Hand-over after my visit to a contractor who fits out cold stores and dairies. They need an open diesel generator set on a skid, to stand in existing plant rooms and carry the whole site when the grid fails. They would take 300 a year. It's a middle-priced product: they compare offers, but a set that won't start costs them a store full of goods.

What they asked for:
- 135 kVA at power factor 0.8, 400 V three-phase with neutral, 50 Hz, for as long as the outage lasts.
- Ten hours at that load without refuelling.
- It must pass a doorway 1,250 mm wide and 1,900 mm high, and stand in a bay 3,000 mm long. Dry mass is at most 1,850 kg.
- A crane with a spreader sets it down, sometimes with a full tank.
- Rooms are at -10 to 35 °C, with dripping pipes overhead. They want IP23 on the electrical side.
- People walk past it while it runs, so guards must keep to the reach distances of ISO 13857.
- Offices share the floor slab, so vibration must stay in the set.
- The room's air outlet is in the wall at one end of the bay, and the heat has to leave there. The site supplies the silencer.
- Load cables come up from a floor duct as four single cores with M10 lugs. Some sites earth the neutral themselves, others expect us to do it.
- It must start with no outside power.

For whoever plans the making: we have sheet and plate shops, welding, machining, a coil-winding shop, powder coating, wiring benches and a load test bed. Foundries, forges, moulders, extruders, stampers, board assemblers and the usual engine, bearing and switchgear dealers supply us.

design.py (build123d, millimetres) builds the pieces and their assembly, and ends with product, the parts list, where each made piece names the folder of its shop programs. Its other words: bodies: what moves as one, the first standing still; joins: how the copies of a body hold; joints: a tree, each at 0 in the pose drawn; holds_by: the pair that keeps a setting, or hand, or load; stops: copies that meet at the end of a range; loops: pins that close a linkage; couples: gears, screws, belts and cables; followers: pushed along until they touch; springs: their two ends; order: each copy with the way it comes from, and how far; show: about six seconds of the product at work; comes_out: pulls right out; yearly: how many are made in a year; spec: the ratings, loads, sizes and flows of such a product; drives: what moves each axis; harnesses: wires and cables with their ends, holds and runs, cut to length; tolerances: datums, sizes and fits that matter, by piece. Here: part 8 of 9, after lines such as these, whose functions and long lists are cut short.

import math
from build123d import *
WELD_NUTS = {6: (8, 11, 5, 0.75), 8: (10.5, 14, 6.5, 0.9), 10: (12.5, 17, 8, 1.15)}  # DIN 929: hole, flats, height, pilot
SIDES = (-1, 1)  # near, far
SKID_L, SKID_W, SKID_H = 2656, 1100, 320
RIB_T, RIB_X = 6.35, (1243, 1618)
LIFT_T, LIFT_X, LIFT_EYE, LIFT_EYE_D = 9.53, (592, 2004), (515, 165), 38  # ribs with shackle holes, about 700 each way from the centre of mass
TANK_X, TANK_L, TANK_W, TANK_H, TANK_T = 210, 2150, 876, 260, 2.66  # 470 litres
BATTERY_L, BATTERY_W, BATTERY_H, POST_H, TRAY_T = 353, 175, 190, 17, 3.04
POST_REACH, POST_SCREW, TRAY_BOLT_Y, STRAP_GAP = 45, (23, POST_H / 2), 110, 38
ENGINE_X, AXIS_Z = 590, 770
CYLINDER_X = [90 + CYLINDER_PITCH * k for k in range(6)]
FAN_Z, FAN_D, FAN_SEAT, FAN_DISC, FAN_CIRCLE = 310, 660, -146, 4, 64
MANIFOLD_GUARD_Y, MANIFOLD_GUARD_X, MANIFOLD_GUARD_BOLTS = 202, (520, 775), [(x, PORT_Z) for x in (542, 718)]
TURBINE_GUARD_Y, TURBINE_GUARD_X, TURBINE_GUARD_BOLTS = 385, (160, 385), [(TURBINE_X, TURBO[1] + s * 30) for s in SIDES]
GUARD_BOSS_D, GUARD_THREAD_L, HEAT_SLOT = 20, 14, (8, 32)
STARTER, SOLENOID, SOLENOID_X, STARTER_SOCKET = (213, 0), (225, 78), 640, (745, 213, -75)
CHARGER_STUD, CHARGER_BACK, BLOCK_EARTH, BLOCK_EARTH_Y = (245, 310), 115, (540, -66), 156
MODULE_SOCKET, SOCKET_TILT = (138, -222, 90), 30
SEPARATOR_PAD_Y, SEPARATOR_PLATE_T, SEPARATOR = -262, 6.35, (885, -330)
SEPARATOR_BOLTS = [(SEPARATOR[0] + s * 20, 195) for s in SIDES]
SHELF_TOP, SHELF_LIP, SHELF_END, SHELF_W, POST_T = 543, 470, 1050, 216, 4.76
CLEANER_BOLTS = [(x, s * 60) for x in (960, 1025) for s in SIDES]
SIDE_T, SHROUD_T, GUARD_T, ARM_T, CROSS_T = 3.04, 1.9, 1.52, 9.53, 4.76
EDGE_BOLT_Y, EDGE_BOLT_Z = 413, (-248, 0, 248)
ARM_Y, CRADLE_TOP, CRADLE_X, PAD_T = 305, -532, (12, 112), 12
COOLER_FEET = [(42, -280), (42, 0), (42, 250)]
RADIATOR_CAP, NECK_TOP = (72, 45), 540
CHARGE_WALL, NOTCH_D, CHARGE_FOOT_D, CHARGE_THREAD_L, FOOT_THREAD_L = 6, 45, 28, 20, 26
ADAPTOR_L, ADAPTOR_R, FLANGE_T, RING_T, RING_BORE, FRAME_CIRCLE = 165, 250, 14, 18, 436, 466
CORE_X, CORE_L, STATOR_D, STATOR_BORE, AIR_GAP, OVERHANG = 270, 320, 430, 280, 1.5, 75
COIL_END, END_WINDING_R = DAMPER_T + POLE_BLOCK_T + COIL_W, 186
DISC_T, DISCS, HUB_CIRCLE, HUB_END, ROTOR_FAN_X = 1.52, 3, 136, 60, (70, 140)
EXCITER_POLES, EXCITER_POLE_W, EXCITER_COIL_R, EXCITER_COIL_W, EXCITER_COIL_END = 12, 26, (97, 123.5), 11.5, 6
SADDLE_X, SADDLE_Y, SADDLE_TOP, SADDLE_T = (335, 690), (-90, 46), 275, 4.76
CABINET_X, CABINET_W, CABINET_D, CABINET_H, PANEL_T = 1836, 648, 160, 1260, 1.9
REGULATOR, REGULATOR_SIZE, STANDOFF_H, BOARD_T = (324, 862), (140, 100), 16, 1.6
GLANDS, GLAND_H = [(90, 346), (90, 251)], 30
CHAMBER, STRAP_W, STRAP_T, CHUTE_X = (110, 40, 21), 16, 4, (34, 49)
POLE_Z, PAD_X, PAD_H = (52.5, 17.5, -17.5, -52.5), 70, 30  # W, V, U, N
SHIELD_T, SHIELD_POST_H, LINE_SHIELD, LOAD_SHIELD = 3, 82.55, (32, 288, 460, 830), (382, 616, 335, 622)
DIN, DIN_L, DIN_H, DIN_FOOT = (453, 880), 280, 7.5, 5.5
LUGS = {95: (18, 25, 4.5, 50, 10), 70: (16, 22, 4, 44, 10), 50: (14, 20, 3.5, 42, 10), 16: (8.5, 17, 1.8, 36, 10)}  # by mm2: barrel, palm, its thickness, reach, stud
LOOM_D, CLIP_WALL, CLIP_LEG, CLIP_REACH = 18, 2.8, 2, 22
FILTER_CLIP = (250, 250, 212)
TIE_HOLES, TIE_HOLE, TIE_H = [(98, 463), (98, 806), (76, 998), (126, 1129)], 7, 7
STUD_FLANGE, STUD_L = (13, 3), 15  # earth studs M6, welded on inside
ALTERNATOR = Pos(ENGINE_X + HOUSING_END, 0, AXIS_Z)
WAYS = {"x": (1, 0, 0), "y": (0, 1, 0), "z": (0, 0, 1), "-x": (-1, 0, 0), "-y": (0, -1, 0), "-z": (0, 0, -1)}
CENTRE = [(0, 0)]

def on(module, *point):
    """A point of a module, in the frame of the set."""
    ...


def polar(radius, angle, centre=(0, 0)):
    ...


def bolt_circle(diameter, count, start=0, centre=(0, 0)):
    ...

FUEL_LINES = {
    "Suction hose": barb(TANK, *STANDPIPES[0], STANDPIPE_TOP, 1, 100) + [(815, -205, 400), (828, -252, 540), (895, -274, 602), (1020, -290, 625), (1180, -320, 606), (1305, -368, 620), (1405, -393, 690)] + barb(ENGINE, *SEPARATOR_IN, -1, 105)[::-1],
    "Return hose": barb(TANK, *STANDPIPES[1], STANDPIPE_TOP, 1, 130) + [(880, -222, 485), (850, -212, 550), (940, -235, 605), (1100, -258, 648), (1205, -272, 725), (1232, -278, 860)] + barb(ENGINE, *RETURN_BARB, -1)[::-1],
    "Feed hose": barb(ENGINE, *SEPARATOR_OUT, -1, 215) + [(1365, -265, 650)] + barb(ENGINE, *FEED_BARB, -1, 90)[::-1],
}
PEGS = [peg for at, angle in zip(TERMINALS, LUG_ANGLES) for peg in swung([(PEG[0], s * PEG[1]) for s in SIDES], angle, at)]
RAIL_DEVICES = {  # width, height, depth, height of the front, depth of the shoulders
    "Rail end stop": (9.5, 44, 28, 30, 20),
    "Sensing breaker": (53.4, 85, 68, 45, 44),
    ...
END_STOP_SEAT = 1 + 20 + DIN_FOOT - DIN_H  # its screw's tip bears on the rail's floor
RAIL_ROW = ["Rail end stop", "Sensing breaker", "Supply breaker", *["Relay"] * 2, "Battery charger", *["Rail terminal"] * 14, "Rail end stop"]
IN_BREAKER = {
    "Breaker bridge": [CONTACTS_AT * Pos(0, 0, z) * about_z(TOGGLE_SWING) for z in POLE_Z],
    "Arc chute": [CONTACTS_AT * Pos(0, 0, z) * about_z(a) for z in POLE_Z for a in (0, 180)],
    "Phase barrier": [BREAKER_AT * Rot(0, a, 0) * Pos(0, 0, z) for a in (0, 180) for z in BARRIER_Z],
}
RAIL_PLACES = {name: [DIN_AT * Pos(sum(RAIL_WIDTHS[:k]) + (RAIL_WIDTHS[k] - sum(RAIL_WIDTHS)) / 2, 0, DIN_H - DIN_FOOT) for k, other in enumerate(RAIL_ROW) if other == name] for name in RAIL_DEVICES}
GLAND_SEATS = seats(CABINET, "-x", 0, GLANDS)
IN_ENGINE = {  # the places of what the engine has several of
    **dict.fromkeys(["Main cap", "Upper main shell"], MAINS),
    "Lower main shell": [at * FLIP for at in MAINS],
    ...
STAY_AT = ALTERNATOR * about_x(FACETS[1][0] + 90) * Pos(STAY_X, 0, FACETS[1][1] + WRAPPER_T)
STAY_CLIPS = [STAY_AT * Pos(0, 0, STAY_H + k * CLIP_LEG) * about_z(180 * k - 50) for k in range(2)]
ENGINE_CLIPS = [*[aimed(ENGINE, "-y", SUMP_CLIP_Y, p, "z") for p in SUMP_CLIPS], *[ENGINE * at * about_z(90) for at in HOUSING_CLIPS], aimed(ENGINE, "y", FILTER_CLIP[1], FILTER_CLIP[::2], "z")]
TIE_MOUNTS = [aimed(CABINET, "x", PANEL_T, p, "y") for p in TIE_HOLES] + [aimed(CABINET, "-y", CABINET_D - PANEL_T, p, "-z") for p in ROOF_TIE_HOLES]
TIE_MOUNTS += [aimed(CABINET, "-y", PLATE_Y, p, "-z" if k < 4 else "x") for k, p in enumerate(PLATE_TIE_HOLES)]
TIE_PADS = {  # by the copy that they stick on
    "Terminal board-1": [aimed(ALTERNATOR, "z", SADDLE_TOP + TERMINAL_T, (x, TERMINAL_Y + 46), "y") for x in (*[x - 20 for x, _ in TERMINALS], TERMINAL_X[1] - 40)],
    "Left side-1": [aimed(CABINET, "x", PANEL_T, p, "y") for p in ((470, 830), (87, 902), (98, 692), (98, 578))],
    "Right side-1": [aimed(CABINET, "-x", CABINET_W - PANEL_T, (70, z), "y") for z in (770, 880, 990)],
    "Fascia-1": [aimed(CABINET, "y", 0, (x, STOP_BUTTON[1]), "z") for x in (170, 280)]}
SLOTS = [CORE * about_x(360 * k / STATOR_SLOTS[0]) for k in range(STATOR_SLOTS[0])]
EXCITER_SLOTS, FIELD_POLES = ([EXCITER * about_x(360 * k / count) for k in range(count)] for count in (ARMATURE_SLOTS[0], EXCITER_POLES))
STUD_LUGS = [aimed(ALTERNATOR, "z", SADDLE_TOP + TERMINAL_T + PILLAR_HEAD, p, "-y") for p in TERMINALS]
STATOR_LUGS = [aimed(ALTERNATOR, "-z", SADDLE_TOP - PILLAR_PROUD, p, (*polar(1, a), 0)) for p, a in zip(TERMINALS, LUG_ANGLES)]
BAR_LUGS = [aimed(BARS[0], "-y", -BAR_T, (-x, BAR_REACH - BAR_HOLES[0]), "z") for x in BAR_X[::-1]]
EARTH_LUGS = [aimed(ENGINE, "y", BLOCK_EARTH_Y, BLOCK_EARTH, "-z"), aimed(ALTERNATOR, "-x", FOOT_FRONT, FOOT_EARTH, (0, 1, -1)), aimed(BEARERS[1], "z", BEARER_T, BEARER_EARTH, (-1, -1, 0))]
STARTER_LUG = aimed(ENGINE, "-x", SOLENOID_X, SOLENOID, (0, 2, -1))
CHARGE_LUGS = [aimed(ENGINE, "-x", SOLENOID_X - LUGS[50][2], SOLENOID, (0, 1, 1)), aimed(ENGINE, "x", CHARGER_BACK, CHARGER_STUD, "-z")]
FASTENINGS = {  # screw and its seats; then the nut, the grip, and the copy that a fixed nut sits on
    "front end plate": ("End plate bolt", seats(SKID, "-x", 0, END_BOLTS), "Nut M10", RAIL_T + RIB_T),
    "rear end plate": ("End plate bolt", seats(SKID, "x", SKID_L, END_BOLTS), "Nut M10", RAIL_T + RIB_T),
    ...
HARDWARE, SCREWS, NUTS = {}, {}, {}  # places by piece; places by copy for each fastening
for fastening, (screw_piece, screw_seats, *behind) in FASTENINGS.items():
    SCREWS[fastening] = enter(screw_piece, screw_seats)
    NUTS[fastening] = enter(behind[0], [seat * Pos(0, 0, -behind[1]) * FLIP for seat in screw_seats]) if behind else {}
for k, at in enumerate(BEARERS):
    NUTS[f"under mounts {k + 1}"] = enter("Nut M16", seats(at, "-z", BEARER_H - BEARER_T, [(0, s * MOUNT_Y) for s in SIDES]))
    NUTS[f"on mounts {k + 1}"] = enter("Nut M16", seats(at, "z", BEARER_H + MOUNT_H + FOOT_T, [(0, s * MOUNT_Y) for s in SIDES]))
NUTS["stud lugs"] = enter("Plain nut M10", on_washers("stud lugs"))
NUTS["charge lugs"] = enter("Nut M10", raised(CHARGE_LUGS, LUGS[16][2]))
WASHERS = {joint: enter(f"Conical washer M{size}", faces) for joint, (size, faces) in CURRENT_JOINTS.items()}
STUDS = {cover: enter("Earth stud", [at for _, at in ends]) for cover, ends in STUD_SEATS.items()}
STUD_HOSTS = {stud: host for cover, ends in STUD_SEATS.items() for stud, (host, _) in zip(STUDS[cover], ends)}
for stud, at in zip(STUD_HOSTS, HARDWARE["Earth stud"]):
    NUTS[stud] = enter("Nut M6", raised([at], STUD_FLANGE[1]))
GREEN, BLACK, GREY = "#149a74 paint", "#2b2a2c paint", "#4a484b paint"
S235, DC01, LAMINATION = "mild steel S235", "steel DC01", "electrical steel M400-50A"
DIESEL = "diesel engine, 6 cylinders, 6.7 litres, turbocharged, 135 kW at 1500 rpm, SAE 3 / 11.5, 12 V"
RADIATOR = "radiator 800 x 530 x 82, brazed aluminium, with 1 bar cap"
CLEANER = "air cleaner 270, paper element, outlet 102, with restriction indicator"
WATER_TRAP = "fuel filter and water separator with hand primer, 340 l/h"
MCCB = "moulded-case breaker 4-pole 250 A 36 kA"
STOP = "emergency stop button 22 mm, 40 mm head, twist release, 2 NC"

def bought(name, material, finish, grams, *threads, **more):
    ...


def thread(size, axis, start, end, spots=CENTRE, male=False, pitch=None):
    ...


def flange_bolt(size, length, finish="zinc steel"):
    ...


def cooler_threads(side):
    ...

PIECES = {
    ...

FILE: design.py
    "Crank pulley": bought(DIESEL, "steel", BLACK, 11000),
    "Connecting rod": bought(DIESEL, "steel", "steel", 1200),
    "Piston": bought(DIESEL, "aluminium", "aluminium", 1250),
    "Camshaft": bought(DIESEL, "steel", "steel", 8500),
    "Cam gear": bought(DIESEL, "steel", "steel", 3500),
    "Push rod": bought(DIESEL, "steel", "steel", 250),
    "Rocker": bought(DIESEL, "steel", "steel", 280),
    "Rocker pedestal": bought(DIESEL, "cast iron", "cast iron", 700),
    "Valve": bought(DIESEL, "steel", "steel", 120),
    "Valve spring": bought(DIESEL, "spring steel", "blackened steel", 30),
    "Open valve spring": bought(DIESEL, "spring steel", "blackened steel", 30),
    "Injector": bought(DIESEL, "steel", "steel", 300),
    "Fan hub": bought(DIESEL, "steel", BLACK, 5000, thread(10, "x", FAN_SEAT, FAN_SEAT + 26, bolt_circle(FAN_CIRCLE, 4))),
    "Pump pulley": bought(DIESEL, "steel", BLACK, 800),
    "Charger pulley": bought(DIESEL, "steel", "zinc steel", 500),
    "Belt": bought(DIESEL, "rubber EPDM", "black rubber", 220),
    "Charging alternator": bought(DIESEL, "aluminium", "aluminium", 6000, thread(10, "x", CHARGER_BACK, CHARGER_BACK + 18, [CHARGER_STUD], male=True)),
    "Starter": bought(DIESEL, "steel", BLACK, 10000, thread(10, "x", SOLENOID_X, SOLENOID_X - 22, [SOLENOID], male=True)),
    "Oil filter": bought(DIESEL, "steel", GREEN, 700),
    "Exhaust manifold": bought(DIESEL, "cast iron", "cast iron", 10000, thread(8, "y", MANIFOLD_GUARD_Y, MANIFOLD_GUARD_Y - GUARD_THREAD_L, MANIFOLD_GUARD_BOLTS)),
    "Intake elbow": bought(DIESEL, "aluminium", GREEN, 650),
    "Intake riser": bought(DIESEL, "aluminium", "aluminium", 520),
    "Fuel rail": bought(DIESEL, "steel", GREEN, 3000),
    "Fuel filter": bought(DIESEL, "steel", GREEN, 1900),
    "Fuel element": bought(DIESEL, "paper", "#e6d9a8 plastic", 130),
    "Fuel pump": bought(DIESEL, "steel", GREEN, 7000),
    "Engine pipework": bought(DIESEL, "steel", GREEN, 2500),
    "Dipstick": bought(DIESEL, "PA6", "#e3d81e plastic", 50),
    "Engine module": bought(DIESEL, "aluminium", "aluminium", 2500),
    "Main cap": bought(DIESEL, "ductile iron", "cast iron", 1400),
    "Upper main shell": bought(DIESEL, "steel, lined with bronze", "bronze", 60),
    "Lower main shell": bought(DIESEL, "steel, lined with bronze", "bronze", 65),
    "Thrust washer": bought(DIESEL, "steel, lined with bronze", "bronze", 35),
    "Main bolt": bought(DIESEL, "steel, class 10.9", "blackened steel", 145),
    "Head gasket": bought(DIESEL, "stainless steel", "stainless steel", 1050),
    "Head bolt": bought(DIESEL, "steel, class 10.9", "blackened steel", 205),
    "Thermostat": bought(DIESEL, "brass", "brass", 90),
    "Water outlet": bought(DIESEL, "aluminium", GREEN, 220),
    "Crank bolt": bought(DIESEL, "steel, class 10.9", "blackened steel", 70),
    "Front crank seal": bought(DIESEL, "rubber FKM", "black rubber", 12),
    "Rear crank seal": bought(DIESEL, "rubber FKM", "black rubber", 28),
    "Rod cap": bought(DIESEL, "steel", "steel", 420),
    "Upper rod shell": bought(DIESEL, "steel, lined with bronze", "bronze", 55),  # it takes the firing load
    "Lower rod shell": bought(DIESEL, "steel, lined with aluminium tin", "aluminium", 48),
    "Rod bolt": bought(DIESEL, "steel, class 12.9", "blackened steel", 40),
    "Piston ring": bought(DIESEL, "ductile iron", "blackened steel", 28),
    "Gudgeon pin": bought(DIESEL, "steel", "steel", 635),
    "Gudgeon clip": bought(DIESEL, "spring steel", "blackened steel", 5),
    "Fuel drive gear": bought(DIESEL, "steel", "steel", 1300),
    "Fuel pump gear": bought(DIESEL, "steel", "steel", 580),
    "Pedestal screw": bought(DIESEL, "steel, class 10.9", "blackened steel", 40),
    "Injector clamp": bought(DIESEL, "steel", "blackened steel", 40),
    "Injector carrier": bought(DIESEL, "PA6-GF30 and copper", "black plastic", 160),
    "Engine screw": bought(DIESEL, "steel, class 8.8", "blackened steel", 17),
    "Flange bolt": bought(DIESEL, "steel, class 10.9", "zinc steel", 19),
    "Housing bolt": bought(DIESEL, "steel, class 10.9", "blackened steel", 96),
    "Water pump rotor": bought(DIESEL, "steel", "steel", 420),
    "Water pump bearing": bought(DIESEL, "steel", "steel", 150),
    "Water pump seal": bought(DIESEL, "carbon and stainless steel", "blackened steel", 20),
    "Tensioner": bought(DIESEL, "aluminium", "aluminium", 600),
    "Tensioner pulley": bought(DIESEL, "steel", "zinc steel", 450),
    "Oil pickup": bought(DIESEL, "steel", "steel", 850),
    "Inner oil rotor": bought(DIESEL, "sintered steel", "steel", 260),
    "Outer oil rotor": bought(DIESEL, "sintered steel", "steel", 320),
    "Front cover": bought(DIESEL, "aluminium", GREEN, 1100),
    "Front cover screw": bought(DIESEL, "steel, class 8.8", "blackened steel", 15),
    "Relief plunger": bought(DIESEL, "steel", "steel", 11),
    "Relief spring": bought(DIESEL, "spring steel", "blackened steel", 3),
    "Relief plug": bought(DIESEL, "steel", "zinc steel", 9),
    "Oil cooler": bought(DIESEL, "stainless steel", "stainless steel", 450),
    "Oil filter head": bought(DIESEL, "aluminium", GREEN, 2900, thread(6, "y", FILTER_CLIP[1], FILTER_CLIP[1] - 14, [FILTER_CLIP[::2]])),
    "Oil element": bought(DIESEL, "paper", "#e6d9a8 plastic", 200),
    "Turbine housing": bought(DIESEL, "ductile iron", "cast iron", 9000, thread(8, "y", TURBINE_GUARD_Y, TURBINE_GUARD_Y - GUARD_THREAD_L, TURBINE_GUARD_BOLTS)),
    "Compressor housing": bought(DIESEL, "aluminium", "aluminium", 3200),
    "Turbo centre": bought(DIESEL, "cast iron", "cast iron", 1900),
    "Turbine wheel": bought(DIESEL, "nickel alloy and steel", "steel", 520),
    "Compressor wheel": bought(DIESEL, "aluminium", "aluminium", 130),
    "Turbo bush": bought(DIESEL, "bronze", "bronze", 12),
    "Turbo band": bought(DIESEL, "stainless steel", "stainless steel", 80),
    "Turbo feed pipe": bought(DIESEL, "steel", "zinc steel", 160),
    "Turbo drain pipe": bought(DIESEL, "steel", "zinc steel", 330),
    "Speed sensor": bought(DIESEL, "stainless steel", "stainless steel", 80),
    "Oil pressure sensor": bought(DIESEL, "brass", "brass", 60),
    "Coolant sensor": bought(DIESEL, "brass", "brass", 60),
    "Loom saddle": bought(DIESEL, "steel", GREEN, 7),

    "Fan": bought("pusher fan 660, seven blades, pilot 25.4", "PA6-GF30", "black plastic", 3200),
    "Cooler pad": bought("rubber washer 38 x 16 x 12", "rubber EPDM", "black rubber", 13),
    "Pad sleeve": bought("steel distance tube 16 x 10.5, 12 long", "zinc steel", "zinc steel", 11),
    "Radiator core": bought(RADIATOR, "aluminium", "#a09a90 paint", 14000, thread(6, "x", SHROUD_T, 20, [(EDGE_BOLT_Y, z) for z in EDGE_BOLT_Z])),
    "Radiator top header": bought(RADIATOR, "aluminium", "aluminium", 500),
    "Radiator bottom header": bought(RADIATOR, "aluminium", "aluminium", 500),
    "Radiator top tank": bought(RADIATOR, "PA6-GF30", "black plastic", 1900, cooler_threads(1), thread(44, "z", NECK_TOP, NECK_TOP - 6, [RADIATOR_CAP], male=True, pitch=2)),
    "Radiator bottom tank": bought(RADIATOR, "PA6-GF30", "black plastic", 1700, cooler_threads(-1), thread(10, "z", CRADLE_TOP + PAD_T, CRADLE_TOP + PAD_T + FOOT_THREAD_L, COOLER_FEET[1:])),
    "Radiator cap": bought(RADIATOR, "steel", "blackened steel", 90, thread(44, "z", 0, -6, pitch=2)),
    "Charge core": bought("charge air cooler core 800 x 264 x 115, bar and plate", "aluminium 3003-H14", "#b5b0ab paint", 14000, thread(6, "x", 0, 20, [(-EDGE_BOLT_Y, z) for z in EDGE_BOLT_Z])),
    "Top hose": bought("coolant elbow hose 51", "rubber EPDM", "black rubber", 720),
    "Bottom hose": bought("coolant hose 51 with two bends", "rubber EPDM", "black rubber", 820),
    "Hump hose": bought("silicone hump hose 76 x 180", "silicone", "#e8552d rubber", 420),
    "Hot elbow hose": bought("silicone elbow hose 76, 90 degrees", "silicone", "#e8552d rubber", 380),
    "Turbo hose": bought("silicone coupler hose 76 x 100", "silicone", "#e8552d rubber", 150),
    "Intake hose": bought("air intake hose 102", "rubber EPDM", "black rubber", 1250),
    "Weld elbow": bought("weld elbow 76.2 x 2, 90 degrees, radius 76.2", "aluminium 6061-T6", "aluminium", 150),
    "V clamp": bought("V-band clip 92 with T-bolt", "stainless steel", "stainless steel", 55, flexible=True),
    "Air cleaner": bought(CLEANER, "PP", "black plastic", 2700, thread(8, "z", SHELF_TOP, SHELF_TOP + 20, CLEANER_BOLTS)),
    "Air cleaner cover": bought(CLEANER, "PP", "black plastic", 700),
    "Dust valve": bought(CLEANER, "rubber EPDM", "black rubber", 16),
    "Air element": bought(CLEANER, "paper", "#e6d9a8 plastic", 1800),
    "Restriction indicator": bought(CLEANER, "PC", "grey plastic", 40),
    "Separator head": bought(WATER_TRAP, "aluminium", "aluminium", 900, thread(8, "y", SEPARATOR_PAD_Y - SEPARATOR_PLATE_T, SEPARATOR_PAD_Y - SEPARATOR_PLATE_T - 18, SEPARATOR_BOLTS)),
    "Separator can": bought(WATER_TRAP, "steel", "white paint", 600),
    "Separator element": bought(WATER_TRAP, "paper", "#e6d9a8 plastic", 100),
    "Separator primer": bought(WATER_TRAP, "PA6", "black plastic", 60),
    **{name: bought(f"diesel fuel hose 10 x 17, {name.split()[0].lower()} length", "rubber NBR", "black rubber", grams) for name, grams in zip(FUEL_LINES, (290, 220, 90))},
    **{name: bought(f"worm-drive hose clip {size}", "stainless steel", "stainless steel", grams, flexible=True) for name, size, grams in (("Charge clip", "80-100", 45), ("Water clip", "50-70", 35), ("Intake clip", "100-120", 50))},
    "Fuel clip": bought("one-ear hose clip 17", "stainless steel", "stainless steel", 3, flexible=True),

    "Key": bought("parallel key DIN 6885 A 20 x 12 x 56", "steel C45", "steel", 98),
    **{f"{name} diode": bought(f"stud diode 70 A 1200 V, DO-5, M6, {stud} on the stud", "copper", "nickel", 17, thread(6, "z", 0, -11, male=True)) for name, stud in (("Forward", "cathode"), ("Reverse", "anode"))},
    "Varistor": bought("varistor 250 V, disc 20, potted, with two tabs for M4", "zinc oxide and tinned copper", "black plastic", 12),
    "Bearing inner ring": {"bought": "BEARING 6310"},  # ordered as 6310-2RS, sealed on both sides
    "Bearing outer ring": {"bought": "BEARING 6310"},
    "Bearing O-ring": {"bought": "ORING 109x3"},
    "Shaft circlip": bought("shaft circlip DIN 471 50 x 2, groove 47 x 2.15", "spring steel", "blackened spring steel", 9.8, flexible=True),

    "Edge trim": bought("rubber edge trim 16", "rubber EPDM", "black rubber", 35),
    "Link seal": bought("self-adhesive closed-cell EPDM sponge strip 20 x 22, 1.2 m, joined to a frame", "foam", "black rubber", 75),
    "Breaker case": bought(MCCB, "BMC", "grey plastic", 1900),
    "Breaker pads": bought(MCCB, "silver-plated copper", "silver", 430, thread(8, "y", -PAD_H, STRAP_T - PAD_H, [(s * PAD_X, z) for s in SIDES for z in POLE_Z])),
    "Breaker toggle": bought(MCCB, "PA6", "black plastic", 30),
    "Breaker link": bought(MCCB, "steel", "zinc steel", 6),
    "Breaker shaft": bought(MCCB, "BMC", "black plastic", 70),
    "Breaker bridge": bought(MCCB, "copper, tipped with silver tungsten", "copper", 32),
    "Arc chute": bought(MCCB, "steel and fibre", "zinc steel", 20),
    "Phase barrier": bought(MCCB, "GPO-3", "black plastic", 18),
    "Shield post": bought("polyamide hexagon spacer M6, male and female, 82.55 long", "PA6-GF30 V0", "black plastic", 16, thread(6, "z", 0, -9, male=True), thread(6, "z", SHIELD_POST_H, SHIELD_POST_H - 12)),
    "Insulator": bought("busbar insulator 30 high, M6 stud and insert", "BMC with brass inserts", "red plastic", 32, thread(6, "z", 0, -9, male=True), thread(6, "z", PAD_H, PAD_H - 12)),
    "Current transformer": bought("current transformer 250/5, 5 VA, for a bar to 30 x 10, with clamp screw", "PC V0 with iron and copper", "black plastic", 280, thread(4, "y", -16, -10.5, [(0, 35)])),
    "Device rail": bought(f"DIN rail 35 x 7.5, {DIN_L} long", "zinc steel", "zinc steel", 95),
    "Rail end stop": bought("screw end stop for a 35 mm rail", "PA6 V0", "grey plastic", 10, thread(3, "z", DIN_FOOT, END_STOP_SEAT - 1.5)),
    "Sensing breaker": bought("circuit breaker 3-pole C6 400 V", "PA6 V0", "light grey plastic", 330),
    "Supply breaker": bought("circuit breaker 1-pole C10 60 V DC", "PA6 V0", "light grey plastic", 110),
    "Relay": bought("interface relay 12 V 6 A", "PA6 V0", "blue plastic", 35),
    "Battery charger": bought("rail battery charger 230 V to 13.8 V 5 A", "PC V0", "dark grey plastic", 400),
    "Rail terminal": bought("rail terminal 4 mm2 32 A, two clamps a side", "PA6-GF30 V0", "grey plastic", 8.7),
    "Standoff": {"bought": f"STANDOFF M4x{STANDOFF_H}"},
    "Keypad": bought("membrane keypad, 13 keys, self-adhesive", "PET", "#e4e2e6 plastic", 80),
    "Display": bought("graphic LCD module 128 x 64 dots, 93 x 70, 5 V", "glass", "#9a9c9a plastic", 75),
    "Stop legend": bought("yellow legend ring 60 for a 22 mm button", "PC", "yellow plastic", 8),
    "Stop button body": bought(STOP, "pa6", "yellow plastic", 14, thread(22, "z", -13, -0.5, male=True, pitch=1.5)),
    "Stop button head": bought(STOP, "pa6", "red plastic", 14),
    "Stop button nut": bought(STOP, "pa6", "grey plastic", 4, thread(22, "z", -8, -2, pitch=1.5)),
    "Stop button contacts": bought(STOP, "pa6", "grey plastic", 28),
    "Gland": bought("conduit gland M25 x 1.5, nylon", "pa6", "black plastic", 20, thread(25, "z", 0, -10, male=True, pitch=1.5)),
    "Gland nut": bought("locknut M25 x 1.5, nylon", "pa6", "black plastic", 3, thread(25, "z", 0, 6, pitch=1.5)),
    "Tie mount": bought("push-in cable tie mount for a 7 mm hole", "PA6", "black plastic", 1),
    "Tie pad": bought("self-adhesive cable tie mount 19 x 19", "PA6", "black plastic", 1.3),
    **{f"{name} grommet": bought(f"push-in rubber grommet for a 16 mm hole, 16 x 12, {panel} mm panel", "rubber EPDM", "black rubber", 2) for name, panel in (("Saddle", 5), ("Shelf", 2))},
    "Loom clip": bought("cushioned cable clip 18, band 15, M6", "zinc steel", "zinc steel", 14),
    **{name: bought(f"tinned tube lug {section} mm2, hole 10.5", "copper", "tin", grams) for name, section, grams in (("Power lug", 95, 55), ("Stator lug", 70, 40), ("Cable lug", 50, 28), ("Charge lug", 16, 9))},
    **{name: bought(f"battery post clamp, {pole}, 50 mm2", "brass", "tin", 85, thread(6, "x", -side, -side * 9, [POST_SCREW])) for name, pole, side in (("Plus clamp", "positive", 1), ("Minus clamp", "negative", -1))},

    "Cover screw": flange_bolt(6, 12, "#0d5a44 paint"),
    "End plate bolt": flange_bolt(10, 25, "#0d5a44 paint"),
    "Black bolt M10x25": flange_bolt(10, 25, BLACK),
    "Stainless bolt M8x12": {**flange_bolt(8, 12, "stainless steel"), "bought": "hex flange bolt M8 x 12, stainless A2-70, DIN 6921", "material": "stainless steel 304"},
    **{name: flange_bolt(*map(int, name[6:].split("x"))) for name in HARDWARE if name.startswith("Bolt M")},

    **{name: {"bought": f"ISO4762 {name.split()[-1]}", "finish": "blackened steel"} for name in HARDWARE if name.startswith("Cap screw")},
    **{name: {"bought": f"ISO7045 {name.split()[-1]}"} for name in HARDWARE if name.startswith("Pan screw")},
    "Tapping screw": {"bought": "TAPPING 2.9x9.5"},
    "Plain nut M10": {"bought": "ISO4032 M10"},
    "Earth stud": bought(f"earthing weld stud M6 x {STUD_L - STUD_FLANGE[1]} with contact flange {STUD_FLANGE[0]}", S235, "copper", 5.7, thread(6, "z", STUD_FLANGE[1], STUD_L, male=True)),
    **{f"Conical washer M{d}": bought(f"conical spring washer DIN 6796 for M{d}, zinc flake", "spring steel", "zinc steel", grams) for d, grams in ((8, 3.1), (10, 6.5))},
    **{f"Nut M{d}": bought(f"serrated flange nut M{d}, class 8, zinc plated, DIN 6923", "steel, class 8", "zinc steel", grams, thread(d, "z", 0, d)) for d, grams in ((6, 3.5), (8, 8), (10, 12), (12, 21), (16, 48))},
    **{f"Weld nut M{d}": bought(f"hexagon weld nut DIN 929 M{d}", S235, "steel", grams, thread(d, "z", -WELD_NUTS[d][3], WELD_NUTS[d][2])) for d, grams in ((6, 3), (8, 6), (10, 11))},
    **{f"Clinch nut M{d}": {"bought": f"CLINCH M{d}"} for d in (5, 6)},
}


def copies(piece, last, first=1):
    return [f"{piece}-{k}" for k in range(first, last + 1)]


def unit(name):
    """All copies of one bought unit."""
    return [copy for piece, entry in PIECES.items() if entry.get("bought") == name for copy in copies(piece, len((IN_ENGINE | IN_BREAKER).get(piece, CENTRE)))]


def of_cylinder(number, *pieces):
    """The copies that belong to one cylinder."""
    shares = {piece: len(IN_ENGINE[piece]) // len(CYLINDER_X) for piece in pieces}
    return [copy for piece, share in shares.items() for copy in copies(piece, share * number, share * (number - 1) + 1)]


def joined(how, host, *guests):
    return [[guest, host, how] for guest in guests]


def clipped(hose_copy, *ends):
    return [join for clip, spigot in ends for join in joined("clamp", hose_copy, clip, spigot)]


def put(names, way=None, travel=40, **more):
    names = [names] if isinstance(names, str) else list(names)
    return [{"put": names, **({"from": WAYS.get(way, way), "travel": travel} if way else {}), **more}]


def each(names, way, travel=40):
    return [step for name in names for step in put(name, way, travel)]


def laid(names, how):
    return [step for name in ([names] if isinstance(names, str) else names) for step in put(name, in_place=how)]


def group(name, *steps):
    return [{"group": name, "steps": sum(steps, [])}]


def into_the_cabinet(aside, ahead=0):
    """Round the side walls' returns."""
    return lambda at: [(0, -ahead, 0), (math.copysign(aside, CABINET_X + CABINET_W / 2 - at.X), 0, 0), (0, -200, 0)]


def from_the_side(ahead=0):
    return lambda at: [(ahead, 0, 0), (0, math.copysign(300, at.Y), 0)]


def into_the_rail(at):
    return [(0, 0, (SKID_H / 2 - at.Z) / 2), (0, math.copysign(120, at.Y), 0)]


def through_the_adaptor(ahead=0):
    def moves(at):
        y, z = polar(ADAPTOR_R + 70, 60 * round(math.degrees(math.atan2(at.Z - AXIS_Z, at.Y)) / 60))
        return [(ahead, 0, 0), (0, y - at.Y, AXIS_Z + z - at.Z)]
    return moves


SCREW_WAYS = {  # how a screw gets to its hole where there is no straight way
    "adaptor to frame": through_the_adaptor(), "adaptor to engine": through_the_adaptor(), "discs to flywheel": through_the_adaptor(60),
    **dict.fromkeys(["cooler feet", "well near", "well far"], lambda at: [(0, 0, 440 - at.Z), (-600, 0, 0)]),
    "cleaner post": from_the_side(65), "stay clips": from_the_side(), "engine clips": from_the_side(),
    "shields": into_the_cabinet(24), "shield posts": into_the_cabinet(24, 15), "gland plate": into_the_cabinet(45), **dict.fromkeys(["cabinet left foot", "cabinet earth"], lambda at: [(8, 0, 30), (0, -200, 0)]),
}
NUT_WAYS = {"bar lugs": lambda at: [(0, 60, 0), (0, 0, 300)], "sensing taps": lambda at: [(0, 0, 120), (0, -200, 0)], **dict.fromkeys(["front end plate", "rear end plate", "bearers", "battery tray", "strap outside", "cabinet right foot"], into_the_rail)}
NUT_ROOM = {"sensing taps": 15}  # where a wall stands close behind the nuts


def run_in(hardware, approach=None, further=0, room=math.inf):
    """Screws or nuts go on along their own axes."""
    ways = {}
    for copy, seat in hardware.items():
        piece = copy.rpartition("-")[0]
        travel = 1 + float(piece.rpartition("x")[2]) if "x" in piece else {"Nut M16": 41, "Nut M10": 42, "Plain nut M10": 28, "Conical washer M10": 28, "Nut M6": 13, "Earth stud": 5, "End plate bolt": 26}.get(piece, 2 if " nut " in piece else 20)
        moves = [seat.z_axis.direction * min(travel + further, room), *(approach(seat.position) if approach else [])]
        ways.setdefault(tuple(tuple(round(c, 4) + 0.0 for c in move) for move in moves if any(move)), []).append(copy)
    return [step for path, names in ways.items() for step in put(names, path=path)]


def fasten(*names):
    steps = []
    for name in names:
        screws = run_in(SCREWS[name], SCREW_WAYS.get(name), LOOM_D + 10 if "clips" in name else 0)
        washers, nuts = (run_in(parts.get(name, {}), NUT_WAYS.get(name), room=NUT_ROOM.get(name, math.inf)) for parts in (WASHERS, NUTS))
        steps += screws + washers + nuts if len(FASTENINGS[name]) == 4 else washers + screws
    return steps


def lay_on(piece, places, first=1, travel=35):
    """Copies that each come straight down on their face."""
    return [step for k, at in enumerate(places) for step in put(f"{piece}-{first + k}", tuple(at.z_axis.direction), travel)]


def with_nuts(host):
    """A sheet piece gets its weld nuts, clinch nuts and earth studs on the bench."""
    studs = {stud: at for stud, at in zip(STUD_HOSTS, HARDWARE["Earth stud"]) if STUD_HOSTS[stud] == host}
    return group(host.lower(), put(host), *[run_in(NUTS[name]) for name, row in FASTENINGS.items() if row[4:] == (host,)], run_in(studs), *[run_in(NUTS[stud]) for stud in studs])


def nutted(host, way=None, travel=40, **more):
    return with_nuts(host) + put("@" + host.lower(), way, travel, **more)


def rail_weldment(k, rail):
    ribs = sorted([(x, f"{name}-{2 * k + n + 1}") for name, places in (("Rib", RIB_X), ("Lifting rib", LIFT_X)) for n, x in enumerate(places)], reverse=True)
    return group(rail.lower(), put(rail), *[put(rib, "-x", x + 10) for x, rib in ribs], put(f"End rib-{2 * k + 1}", "-x"), put(f"End rib-{2 * k + 2}", "x"))


def bearer_with_mounts(k, bearer):
    mounts = [put([f"Mount {part}-{n}" for part in ("lower plate", "rubber", "upper plate")], "z", 50) for n in (2 * k + 1, 2 * k + 2)]
    return group(bearer.lower(), put(bearer), put(f"Bearer cap-{2 * k + 1}", "-y"), put(f"Bearer cap-{2 * k + 2}", "y"), *mounts, run_in(NUTS[f"under mounts {k + 1}"])) + put("@" + bearer.lower(), "z")


def stick_pads(host, *approach):
    return [step for copy, (other, at) in STUCK.items() if other == host for step in put(copy, path=[tuple(at.z_axis.direction * (80 if approach else 20)), *approach])]


STUCK = {f"Tie pad-{k + 1}": pair for k, pair in enumerate((host, at) for host, places in TIE_PADS.items() for at in places)}
ALL_DIODES, LINERS, WEDGES = copies("Forward diode", 3) + copies("Reverse diode", 3), copies("Slot liner", len(SLOTS)), copies("Slot wedge", len(SLOTS))
EXCITER_WEDGES, EXCITER_LINERS, FIELD_LINERS = copies("Exciter wedge", len(EXCITER_SLOTS)), copies("Exciter slot liner", len(EXCITER_SLOTS)), copies("Exciter field liner", EXCITER_POLES)
RAIL_COPIES = [f"{name}-{RAIL_ROW[:k + 1].count(name)}" for k, name in enumerate(RAIL_ROW)]
ROTOR = ["Rotor shaft-1", "Rotor core-1", *copies("Damper plate", 2), *copies("Damper bar", 12), *copies("Field coil", 4), *copies("Key", 2), "Rotor fan-1", "Coupling hub-1", *copies("Coupling disc", DISCS), "Clamp ring-1", "Shaft circlip-1",
         "Exciter rotor core-1", "Exciter rotor winding-1", "Rectifier carrier-1", *copies("Diode plate", 2), *ALL_DIODES, *copies("Varistor", 2), *copies("Pole liner", 8), *copies("Pole block", 8),
         *copies("Coil wedge", 8), *copies("Coil cap", 8), *copies("Coil support", 8), *EXCITER_LINERS, *EXCITER_WEDGES,
         "Bearing inner ring-1", *SCREWS["varistors"], *SCREWS["diode plates"], *SCREWS["discs to hub"], *SCREWS["discs to flywheel"]]

JOINS = [
    *joined("weld", "Near rail-1", *copies("Rib", 2), *copies("Lifting rib", 2), *copies("End rib", 2), "Skid floor-1", *copies("Skid end wall", 2), "Cabinet sill-1"),  # MAG fillets
    *joined("weld", "Far rail-1", *copies("Rib", 4, 3), *copies("Lifting rib", 4, 3), *copies("End rib", 4, 3), "Skid floor-1", *copies("Skid end wall", 2), "Cabinet sill-1"),
    *joined("weld", "Skid floor-1", *copies("Skid end wall", 2), *copies("Floor bearer", 3)),  # the tray's seams are tight and leak tested
    *joined("weld", "Rib-2", "Earth boss-1"),
    *joined("weld", "Front bearer-1", *copies("Bearer cap", 2)),
    *joined("weld", "Rear bearer-1", *copies("Bearer cap", 4, 3)),
    *joined("weld", "Tank shell-1", "Tank front end-1", "Tank rear end-1", "Tank top-1", *copies("Baffle", 3)),  # tight seams, leak tested
    *joined("weld", "Tank top-1", "Tank front end-1", "Tank rear end-1", *copies("Tank boss", 4), "Filler neck-1", "Sender flange-1"),
    *joined("weld", "Tank front end-1", "Tank boss-5", "Tank foot-1", "Tank lug-1"),
    *joined("weld", "Tank rear end-1", "Tank foot-2", "Tank lug-2"),
    *joined("weld", "Cross angle-1", "Near arm-1", "Far arm-1"),
    *joined("weld", "Charge core-1", "Charge top tank-1", "Charge bottom tank-1"),  # TIG
    *joined("braze", "Radiator core-1", "Radiator top header-1", "Radiator bottom header-1"),  # by the radiator's maker, before its tanks go on
    *joined("weld", "Shroud-1", "Fan ring-1"),
    *joined("weld", "Near fan guard-1", "Near guard strip-1"),
    *joined("weld", "Far fan guard-1", "Far guard strip-1", "Pump guard strip-1", "Head guard strip-1"),
    *joined("weld", "Pulley guard-1", "Well guard strip-1"),
    *joined("weld", "Weld elbow-1", "Cold tube-1", "Weld elbow-2"),  # TIG
    *joined("weld", "Weld elbow-2", "Pipe ferrule-1"),
    *joined("weld", "Cold tube-1", "Cold tube bead-1"),
    *joined("weld", "Hot pipe-1", *copies("Hot pipe bead", 2), "Pipe stay-1"),
    *joined("clamp", "V clamp-1", "Pipe ferrule-1", "Intake riser-1"),
    *joined("weld", "Cleaner post-1", "Cleaner shelf-1"),
    *clipped("Hump hose-1", ("Charge clip-1", "Charge top tank-1"), ("Charge clip-2", "Cold tube-1")),
    *clipped("Hot elbow hose-1", ("Charge clip-3", "Charge bottom tank-1"), ("Charge clip-4", "Hot pipe-1")),
    *clipped("Turbo hose-1", ("Charge clip-5", "Hot pipe-1"), ("Charge clip-6", "Compressor housing-1")),
    *clipped("Top hose-1", ("Water clip-1", "Radiator top tank-1"), ("Water clip-2", "Water outlet-1")),
    *clipped("Bottom hose-1", ("Water clip-3", "Radiator bottom tank-1"), ("Water clip-4", "Engine block-1")),
    *clipped("Intake hose-1", ("Intake clip-1", "Air cleaner-1"), ("Intake clip-2", "Compressor housing-1")),
    *joined("clamp", "Intake hose-1", "Intake clip-3"),
    *clipped("Suction hose-1", ("Fuel clip-1", "Standpipe-1"), ("Fuel clip-2", "Separator head-1")),
    *clipped("Return hose-1", ("Fuel clip-3", "Standpipe-2"), ("Fuel clip-4", "Engine pipework-1")),
    *clipped("Feed hose-1", ("Fuel clip-5", "Separator head-1"), ("Fuel clip-6", "Fuel pump-1")),
    *joined("weld", "Stator core-1", *copies("Landing bar", 4)),
    *joined("weld", "Upper wrapper-1", *copies("Landing bar", 2), "Drive ring-1", "End ring-1", "Terminal saddle-1", "Lower wrapper-1"),
    *joined("weld", "Lower wrapper-1", *copies("Landing bar", 4, 3), "Drive ring-1", "End ring-1", "Alternator foot-1", "Loom stay-1"),
    *joined("weld", "Alternator foot-1", "Foot web-1"),
    *joined("weld", "Cover grille-1", "Cover band-1"),
    *joined("glue", "Stator core-1", *LINERS),  # impregnating varnish
    *joined("glue", "Stator winding-1", *LINERS, *WEDGES),
    *joined("glue", "Rotor core-1", *copies("Pole liner", 8), *copies("Coil support", 8)),
    *[join for k in range(8) for join in joined("glue", f"Field coil-{k % 4 + 1}", f"Pole liner-{k + 1}", f"Pole block-{k + 1}", f"Coil wedge-{k + 1}", f"Coil cap-{k + 1}")],
    *[join for k, liner in enumerate(FIELD_LINERS) for join in joined("glue", liner, "Exciter field core-1", f"Exciter field coil-{k + 1}")],
    *joined("glue", "Exciter rotor core-1", *EXCITER_LINERS),
    *joined("glue", "Exciter rotor winding-1", *EXCITER_LINERS, *EXCITER_WEDGES),
    *[join for plate in copies("Damper plate", 2) for join in joined("solder", plate, *copies("Damper bar", 12))],  # brazed by torch
    *joined("press", "Rotor shaft-1", "Rotor core-1", "Rotor fan-1", "Coupling hub-1", "Exciter rotor core-1", "Rectifier carrier-1", "Bearing inner ring-1"),
    *joined("press", "End bracket-1", "Exciter field core-1"),
    *joined("press", "Terminal board-1", *copies("Terminal pillar", 4)),
    *joined("glue", "Terminal board-1", *copies("Lug peg", len(PEGS))),
    *joined("glue", "Upper wrapper-1", "Link seal-1"),
    *joined("press", "Bearing O-ring-1", "Bearing outer ring-1"),
    *[join for side in ("Left side-1", "Right side-1") for join in joined("weld", side, "Cabinet back-1", "Cabinet roof-1", "Cabinet rail-1", "Cabinet shelf-1")],  # stitched
    *joined("weld", "Cabinet back-1", "Mounting plate-1", "Cabinet shelf-1"),
    *joined("weld", "Left foot-1", "Left side-1", "Cabinet back-1"),
    *joined("weld", "Right foot-1", "Right side-1"),
    *joined("glue", "Left side-1", "Edge trim-1"),
    *[[stud, host, "weld"] for stud, host in STUD_HOSTS.items()],  # drawn arc; capped while the sheet is coated
    *joined("snap", "Left side-1", *copies("Tie mount", 4)),
    *joined("snap", "Cabinet roof-1", *copies("Tie mount", 8, 5)),
    *joined("snap", "Mounting plate-1", *copies("Tie mount", len(TIE_MOUNTS), 9)),
    *[[copy, host, "glue"] for copy, (host, _) in STUCK.items()],
    *joined("solder", "Control board-1", "Display-1"),
    *joined("snap", "Terminal saddle-1", "Saddle grommet-1"),
    *joined("snap", "Cabinet shelf-1", "Shelf grommet-1"),
    *joined("clamp", "Battery-1", "Plus clamp-1", "Minus clamp-1"),
    *joined("press", "Regulator tray-1", *copies("Standoff", 4)),
    *joined("glue", "Bezel-1", "Keypad-1", "Display-1"),
    *[join for name, row in FASTENINGS.items() if row[4:] for join in joined("weld" if row[2].startswith("Weld") else "press", row[4], *NUTS[name])],
]

ORDER = sum([
    # skid and tank
    rail_weldment(0, "Near rail-1"), put("@near rail-1"), put("Earth boss-1", "x"),
    put("Skid floor-1", "y"), put("Skid end wall-1", "-x"), put("Skid end wall-2", "x"),
    nutted("Floor bearer-1", "z"), put("Floor bearer-2", "z"), nutted("Floor bearer-3", "z"), nutted("Cabinet sill-1", "y"),
    rail_weldment(1, "Far rail-1"), put("@far rail-1", "y"),
    group("tank", put("Tank shell-1"), put(copies("Baffle", 3), "z", TANK_H), put("Tank front end-1", "-x"), put("Tank rear end-1", "x"), put("Tank top-1", "z"),
          put([*copies("Tank boss", 4), "Filler neck-1", "Sender flange-1"], "z"), put(["Tank boss-5", "Tank foot-1", "Tank lug-1"], "-x"), put(["Tank foot-2", "Tank lug-2"], "x"),
          put([*copies("Sealing ring", 4), "Sender gasket-1"], "z"), put("Sealing ring-5", "-x"),
          put(copies("Tank plug", 2), "z"), put("Tank plug-3", "-x"), put([*copies("Standpipe", 2), "Level sender-1"], "z", TANK_H), fasten("sender"), put("Filler cap-1", "z")),
    put("@tank", "z", SKID_H), fasten("tank front", "tank rear"),
    put("End plate-1", "-x", 50), put("End plate-2", "x", 50), fasten("front end plate", "rear end plate"),
    bearer_with_mounts(0, "Front bearer-1"), bearer_with_mounts(1, "Rear bearer-1"), fasten("bearers"),
    # alternator, coupled to the engine and lowered onto the mounts
    group("rotor", put("Rotor core-1"), put("Damper plate-1", "-x"), put("Damper plate-2", "x"), put(copies("Damper bar", 12), "x", CORE_L + 20), put("Rotor shaft-1", "-x", 620),
          put(copies("Pole liner", 8), "x", CORE_L + 20), put(copies("Pole block", 4), "-x"), put(copies("Pole block", 8, 5), "x"),
          laid(copies("Field coil", 4), "wound"), put(copies("Coil wedge", 8, 5), "-x", CORE_L + 20), put(copies("Coil wedge", 4), "-x", CORE_L / 2 + 20),
          put(copies("Coil cap", 4), "-x"), put(copies("Coil cap", 8, 5), "x"), put(copies("Coil support", 8), "-x", CORE_L + 2 * COIL_END + 10),
          put("Key-2", "z"), put("Rotor fan-1", "-x", 190), put("Key-1", "z"), put("Coupling hub-1", "-x", 110),
          group("exciter rotor", put("Exciter rotor core-1"), put(EXCITER_LINERS, "x", 70), laid("Exciter rotor winding-1", "wound"), put(EXCITER_WEDGES, "-x", 90)), put("@exciter rotor", "x", 180),
          group("rectifier", put("Rectifier carrier-1"), put(copies("Diode plate", 2), "x"), fasten("diode plates"), put(ALL_DIODES, "x"), put(copies("Varistor", 2), "x"), fasten("varistors")), put("@rectifier", "x", 90),
          put(["Bearing inner ring-1", "Bearing outer ring-1"], "x"), laid("Shaft circlip-1", "opened")),
    group("power unit", put("Stator core-1"), put(copies("Landing bar", 4), "x", CORE_L + 30), put("Lower wrapper-1", "-z", 230), put("Upper wrapper-1", "z", 230),
          put("Drive ring-1", "-x"), put("End ring-1", "x"), put("Alternator foot-1", "-z", 100), put("Foot web-1", "-z"), lay_on("Loom stay", [STAY_AT]), put("Terminal saddle-1", "z"),
          put(LINERS, "x", CORE_L + 20), laid("Stator winding-1", "wound"), put(WEDGES, "x", CORE_L + OVERHANG + 20),
          group("terminals", put("Terminal board-1"), put(copies("Terminal pillar", 4), "z"), put(copies("Lug peg", len(PEGS)), "-z"), put(copies("Stator lug", 4), "-z"), fasten("terminals"), stick_pads("Terminal board-1")), put("@terminals", "z"), fasten("terminal board"), put("Saddle grommet-1", "z"),
          put("Air baffle-1", "-x"), put("@rotor", "-x", 720),
          group("exciter field", put("Exciter field core-1"), put(FIELD_LINERS, "x", 70), laid(copies("Exciter field coil", EXCITER_POLES), "wound"), put("End bracket-1", "x", 90), laid("Bearing O-ring-1", "opened")), put("@exciter field", "x", 170), fasten("end bracket"),
          group("rear cover", put("Cover band-1"), put("Cover grille-1", "x")), put("@rear cover", "x", 150), fasten("rear cover"),
          put("Adaptor-1", "-x", 220), fasten("adaptor to frame"), each(copies("Coupling disc", DISCS)[::-1], "-x"), put("Clamp ring-1", "-x"), fasten("discs to hub"),
          put(unit(DIESEL), "-x", 70), fasten("adaptor to engine", "discs to flywheel"), put("Air screen-1", "y", 260), put("Air screen-2", "-y", 260), fasten("screens"),
          put("Turbo hose-1", "-z", 50), group("hot pipe", put("Hot pipe-1"), put("Hot pipe bead-1", "-y"), put("Hot pipe bead-2", "z"), put("Pipe stay-1", "-z")), put("@hot pipe", "-z", 500),
          put("Near engine foot-1", "-z", 290), put("Far engine foot-1", "-z", 290), fasten("near engine foot", "far engine foot", "pipe stay")),
    put("@power unit", "z", 300), run_in(NUTS["on mounts 1"], from_the_side(120)), run_in(NUTS["on mounts 2"], from_the_side()),
    # cooling pack, air and fuel
    put("Fan-1", "-x"), fasten("fan"),
    group("cradle", put("Cross angle-1"), put("Near arm-1", "-y"), put("Far arm-1", "y")), put("@cradle", "-x", 200), fasten("arms"),
    group("cooling pack", nutted("Shroud-1"), put("Fan ring-1", "x"),
          group("radiator", put(unit(RADIATOR)), put("Radiator frame-1", "-x", 130), fasten("radiator frame")), put("@radiator", "-x", 80),
          group("charge cooler", put("Charge core-1"), put("Charge top tank-1", "z"), put("Charge bottom tank-1", "-z")), put("@charge cooler", "-x", 300), fasten("shroud"),
          put("Near side plate-1", "-y"), put("Far side plate-1", "y"), fasten("side plates", "side plate edges")),
    put(copies("Cooler pad", 3), "z"), put(copies("Pad sleeve", 3), "z"), put("@cooling pack", "-x", 400), fasten("cooler feet", "shroud feet"),
    put("Hot elbow hose-1", "-z", 100), laid(copies("Charge clip", 6, 3), "opened"),
    group("near guard", nutted("Near fan guard-1"), put("Near guard strip-1", "x")), put("@near guard", "-y", 340),
    group("far guard", nutted("Far fan guard-1"), put(["Far guard strip-1", "Pump guard strip-1", "Head guard strip-1"], "x")), put("@far guard", "y", 340), fasten("guards", "near guard foot", "far guard foot"), nutted("Fan hood-1", "z", 320), fasten("hood near", "hood far", "hood tongue"),
    group("pulley guard", put("Pulley guard-1"), put("Well guard strip-1", "x")), put("@pulley guard", path=[(0, 0, -184), (-600, 0, 0)]), fasten("well near", "well far"),
    put("Top hose-1", "z", 100), put("Bottom hose-1", "y", 100), laid(copies("Water clip", 4), "opened"),
    put("Hump hose-1", "x", 60), group("cold pipe", put("Cold tube-1"), put("Cold tube bead-1", "-x"), put("Weld elbow-1", "x"), put("Weld elbow-2", "y"), put("Pipe ferrule-1", "-z")), put("@cold pipe", "x", 100),
    laid([*copies("Charge clip", 2), "V clamp-1"], "opened"),
    group("air intake", put("Cleaner post-1"), put("Cleaner shelf-1", "z", 80), put(unit(CLEANER), "z"), fasten("air cleaner")), put("@air intake", "z", 100), fasten("cleaner post"),
    put("Manifold guard-1", path=[(0, 15, 0), (40, 0, 0), (0, 200, 0)]), fasten("manifold guard"),
    put("Intake hose-1", "z", 150), laid(copies("Intake clip", 3), "opened"),
    put("Separator plate-1", "-y"), fasten("separator plate"), put(unit(WATER_TRAP), "-y"), fasten("separator"),
    lay_on("Loom clip", STAY_CLIPS + ENGINE_CLIPS), fasten("stay clips", "engine clips"),
    lay_on("Cable lug", [*EARTH_LUGS, STARTER_LUG]), fasten("earth lugs"), lay_on("Charge lug", CHARGE_LUGS), run_in(NUTS["charge lugs"], from_the_side()),
    put("Turbine guard-1", "y", 140), fasten("turbine guard"),
    laid([f"{name}-1" for name in FUEL_LINES], "threaded"), laid(copies("Fuel clip", 6), "opened"),
    # cabinet
    group("cabinet", nutted("Cabinet back-1"), nutted("Mounting plate-1", "-y"), nutted("Cabinet shelf-1", "-y"), put("Left foot-1", "-x", 170), nutted("Left side-1", "-x", 120), nutted("Right side-1", "x", 70), put("Right foot-1", "x"),
          nutted("Cabinet rail-1", "-y"), nutted("Cabinet roof-1", "y", 170), put("Edge trim-1", "-x"), lay_on("Tie mount", TIE_MOUNTS, travel=70), put(copies("Gland", 2), "-x"), put(copies("Gland nut", 2), path=[(80, 0, 0), (0, -150, 0)]),
          stick_pads("Left side-1", (0, -150, 0)), stick_pads("Right side-1", (0, 0, -50), (0, -150, 0)), put("Gland plate-1", path=[(0, 0, 30), (-60, 0, 0), (0, -160, 0)]), fasten("gland plate"), put(unit(MCCB), "-y", 170), fasten("breaker", "shield posts", "insulators"),
          *[group(f"line bar {k + 1}", put(f"Busbar {pole}-1"), put(f"Current transformer-{k + 1}", "z", 170), fasten(f"transformer {k + 1}")) + put(f"@line bar {k + 1}", "-y", 170) for k, pole in enumerate("WVU")],
          put(["Busbar N-1", *[f"Load bar {pole}-1" for pole in "WVUN"]], "-y", 130), fasten("bars to breaker", "bars to insulators"), put("Earth bar-1", "-y", 150), fasten("earth bar"),
          put("Earth link-1", "-y", 150), fasten("earth link", "earth leads", "sensing taps"), put("Shelf grommet-1", "z"),
          group("device rail", put("Device rail-1"), each(RAIL_COPIES, "x", DIN_L), fasten("end stops")), put("@device rail", "-y", 150), fasten("device rail"),
          group("regulator", nutted("Regulator tray-1"), put(copies("Standoff", 4), "-x"), put("Regulator board-1", "x"), fasten("regulator board")), put("@regulator", "z", 240), fasten("regulator tray")),
    put("Link seal-1", "z", 120), put("@cabinet", "z", 800), fasten("cabinet left foot", "cabinet earth", "cabinet right foot", "cabinet sill", "bonding screw"),
    lay_on("Power lug", STUD_LUGS + BAR_LUGS), run_in(WASHERS["stud lugs"]), run_in(NUTS["stud lugs"]), fasten("bar lugs"),
    nutted("Battery tray-1", "z"), fasten("battery tray"), put("Battery-1", path=[(0, 0, 40), (0, 250, 0)]), put(copies("Strap spacer", 2), "z"), put("Battery strap-1", "z", 200), fasten("strap inside", "strap outside"),
    group("control panel", nutted("Fascia-1"), stick_pads("Fascia-1"),
          group("controller", put("Bezel-1"), put("Display-1", "y"), put("Keypad-1", "-y"), put("Control board-1", "y"), fasten("control board")), put("@controller", "-y"), fasten("bezel"),
          put("Stop legend-1", "-y"), put(["Stop button body-1", "Stop button head-1"], "-y"), put("Stop button nut-1", "y"), put("Stop button contacts-1", "y")),
    put("@control panel", "-y", 120), fasten("fascia"), nutted("Link cover-1", "y", 420), fasten("link cover", "link cover top"),
    put("Line shield-1", path=[(0, -40, 0), (24, 0, 0), (0, -80, 0)]), put("Load shield-1", path=[(0, -40, 0), (-24, 0, 0), (0, -80, 0)]), fasten("shields"),
    group("breaker cover", nutted("Breaker recess-1"), nutted("Breaker cover-1", "-y"), fasten("recess")), put("@breaker cover", "-y", 90), nutted("Lower cover-1", "-y"),
    fasten("covers left", "covers right", "covers top"),
    put(["Plus clamp-1", "Minus clamp-1"], "z"), fasten("post clamps"),
], [])


def way_of(place, *local):
    return on(place, *local) - place.position


def lug_end(copy, host, place, section):
    barrel, _, _, reach, stud = LUGS[section]
    return {"on": host, "drawn": copy, "by": f"ring M{stud}", "at": on(place, reach, 0, barrel / 2), "out": way_of(place, 1, 0, 0)}


def post_end(copy, place):
    return {"on": "Battery-1", "drawn": copy, "by": "ring M10", "at": on(place, 0, -POST_REACH, POST_H / 2), "out": WAYS["-y"]}


def in_clip(number):
    place = (STAY_CLIPS + ENGINE_CLIPS)[number - 1]
    return {"by": f"Loom clip-{number}", "at": on(place, -CLIP_REACH, 0, LOOM_D / 2 + CLIP_WALL + 0.1), "along": way_of(place, 0, 1, 0)}


def on_tie(number, bundle=14):
    place = TIE_MOUNTS[number - 1]
    return {"tie": f"Tie mount-{number}", "at": on(place, 0, 0, TIE_H + bundle / 2), "along": way_of(place, 0, 1, 0)}


def on_pad(number, bundle):
    place = STUCK[f"Tie pad-{number}"][1]
    return {"tie": f"Tie pad-{number}", "at": on(place, 0, 0, TIE_H + bundle / 2), "along": way_of(place, 0, 1, 0)}


def ferrules(copy, out, pins):
    return {"on": copy, "by": "ferrule", "at": sum(pins.values(), Vector()) / len(pins), "out": WAYS[out], "row": WAYS["x"], "pins": pins}


def rail_clamps(device, side, pins):
    """Wires in the top (side 1) or the bottom of devices on the rail: by pin, the device's number, the place across it and the depth."""
    places = {str(pin): on(RAIL_PLACES[device][k - 1], across, side * RAIL_DEVICES[device][1] / 2, depth) for pin, (k, across, depth) in pins.items()}
    return ferrules(f"{device}-{list(pins.values())[len(pins) // 2][0]}", "z" if side > 0 else "-z", places)


def rail_terminals(side, depth, *numbers):
    return rail_clamps("Rail terminal", side, {k: (k, 0, depth) for k in numbers})


def board_plug(board, ref, **more):
    return {"board": f"{board} board-1", "ref": ref, "keyed": "coding pegs", **more}


def in_gland(number):
    return {"by": f"Gland-{number}", "at": on(GLAND_SEATS[number - 1], 0, 0, GLAND_H / 2), "along": WAYS["x"]}


def flying_lead(copy, place, at, out):
    return {"on": copy, "by": "lead", "at": on(place, *at), "out": way_of(place, *out)}


def under_screw(fastening, k, size, out):
    copy, seat = list(SCREWS[fastening].items())[k]
    return ring_end(copy, size, seat, out)


def ring_end(copy, size, place, out):
    return {"on": copy, "by": f"ring M{size}", "at": place.position, "out": WAYS[out] if isinstance(out, str) else out, "row": way_of(place, 0, 0, 1)}


def in_conduit(*via):
    return {"via": list(via), "cover": "conduit 13"}


# Supplies and what they feed:
#   400 V, 217 A from the stator: terminal studs, power cables of 95 mm2, line bars with three current transformers, breaker, load bars.
#   400 V, 1 A from the studs: regulator board, with its own fuses, which feeds the twelve exciter field coils in series (55 V, 2.5 A).
#   150 Hz, 37 A from the exciter's rotor: six diodes, diode plates, the four field coils in series (45 A).
#   400 V from the line bars through the sensing breaker, and 5 A from the current transformers: the control board's measuring inputs.
#   12 V from the battery: starter (450 A while cranking) by the battery cables of 50 mm2, which return through the block;
#     the charging alternator (50 A) feeds back by the charge lead, and the rail charger (230 V from the site, 5 A) while the set stands.
#   12 V, 10 A from the fuse on the starter through the supply breaker: control board, run and start relays, engine module.
#   The engine module drives six injectors and the fuel pump's metering valve, and reads speed, oil pressure and coolant heat, by the sensor loom.
#   The stop button's contacts lie in the coils of both relays. Level sender and engine data reach the control board by the control loom.
LOOM_JOINT = (1640, -128, 514)
SOCKET_WAY = (math.sin(math.radians(SOCKET_TILT)), 0, -math.cos(math.radians(SOCKET_TILT)))
ENGINE_WIRES = [("+12V", "1.5 mm2 red", 7), ("0V", "1.5 mm2 black", 7), ("RUN", "0.75 mm2 orange", 0.5), ("CAN H", "0.75 mm2 yellow", 0.1), ("CAN L", "0.75 mm2 green", 0.1), ("0V", "0.75 mm2 grey", 0.1)]
STARTER_WIRES = [("BAT+", "1.5 mm2 red", 9), ("0V", "1.5 mm2 black", 9), ("START", "0.75 mm2 white", 2), ("CHARGING", "0.75 mm2 brown", 0.3)]
SENDER_WIRES = [("LEVEL", "0.75 mm2 violet", 0.1), ("0V", "0.75 mm2 blue", 0.1)]
INJECTOR_WIRES = [(f"BANK {k}", "1 mm2 red", 3) for k in (1, 2)] + [(f"INJECTOR {k + 1}", "1 mm2 black", 1) for k in range(len(CYLINDER_X))]
SENSOR_NETS = [("speed", 1, ("SPEED+", "SPEED-")), ("oil", 3, ("SENSOR 5V", "OIL", "OIL RETURN")), ("coolant", 6, ("COOLANT", "COOLANT RETURN")), ("valve", 8, ("METERING+", "METERING-"))]  # plug, first pin at the module
RAIL_WIRES, SIGNAL_TERMINALS = ENGINE_WIRES + STARTER_WIRES + SENDER_WIRES, (1, 2, 4, 5, 6, 10, 11, 12)
PHASE_COLOURS = {"U": "brown", "V": "black", "W": "grey", "N": "blue"}
SENSING_POLES = {pole: (1, 17.8 * (k - 1), 22) for k, pole in enumerate("UVW")}
RELAY_CLAMPS = {1: (1, 0, 20), 2: (1, 0, 30), 3: (2, 0, 20), 4: (2, 0, 30)}  # run, start: coils above, contacts below


def wired(wires, start, end, first=1):
    return [[net, f"{start}.{first + k}", f"{end}.{k + 1}", size, amps] for k, (net, size, amps) in enumerate(wires)]


def lead(name, net, size, amps, start, end, run, **more):
    return {"name": name, "ends": {"a": start, "b": end}, "runs": [run], "wires": [[net, "a.1", "b.1", size, amps]], **more}


def stator_lead(k, pole, y, length):
    """From the end winding up through the frame, and along under the saddle to its stud."""
    x = CORE_X + CORE_L + 62
    start = flying_lead("Stator winding-1", ALTERNATOR, (x, y, math.sqrt(END_WINDING_R**2 - y**2)), (0, 0, 1))
    return lead(f"Stator lead {pole}", pole, "70 mm2 silicone black", 217, start, lug_end(f"Stator lug-{k + 1}", list(SCREWS["terminals"])[k], STATOR_LUGS[k], 70),
                {"via": ["a", length, *[on(ALTERNATOR, x - 60, y, SADDLE_TOP - 32)] * (k < 3), "b"], "cover": "sleeve"}, after="@terminals")
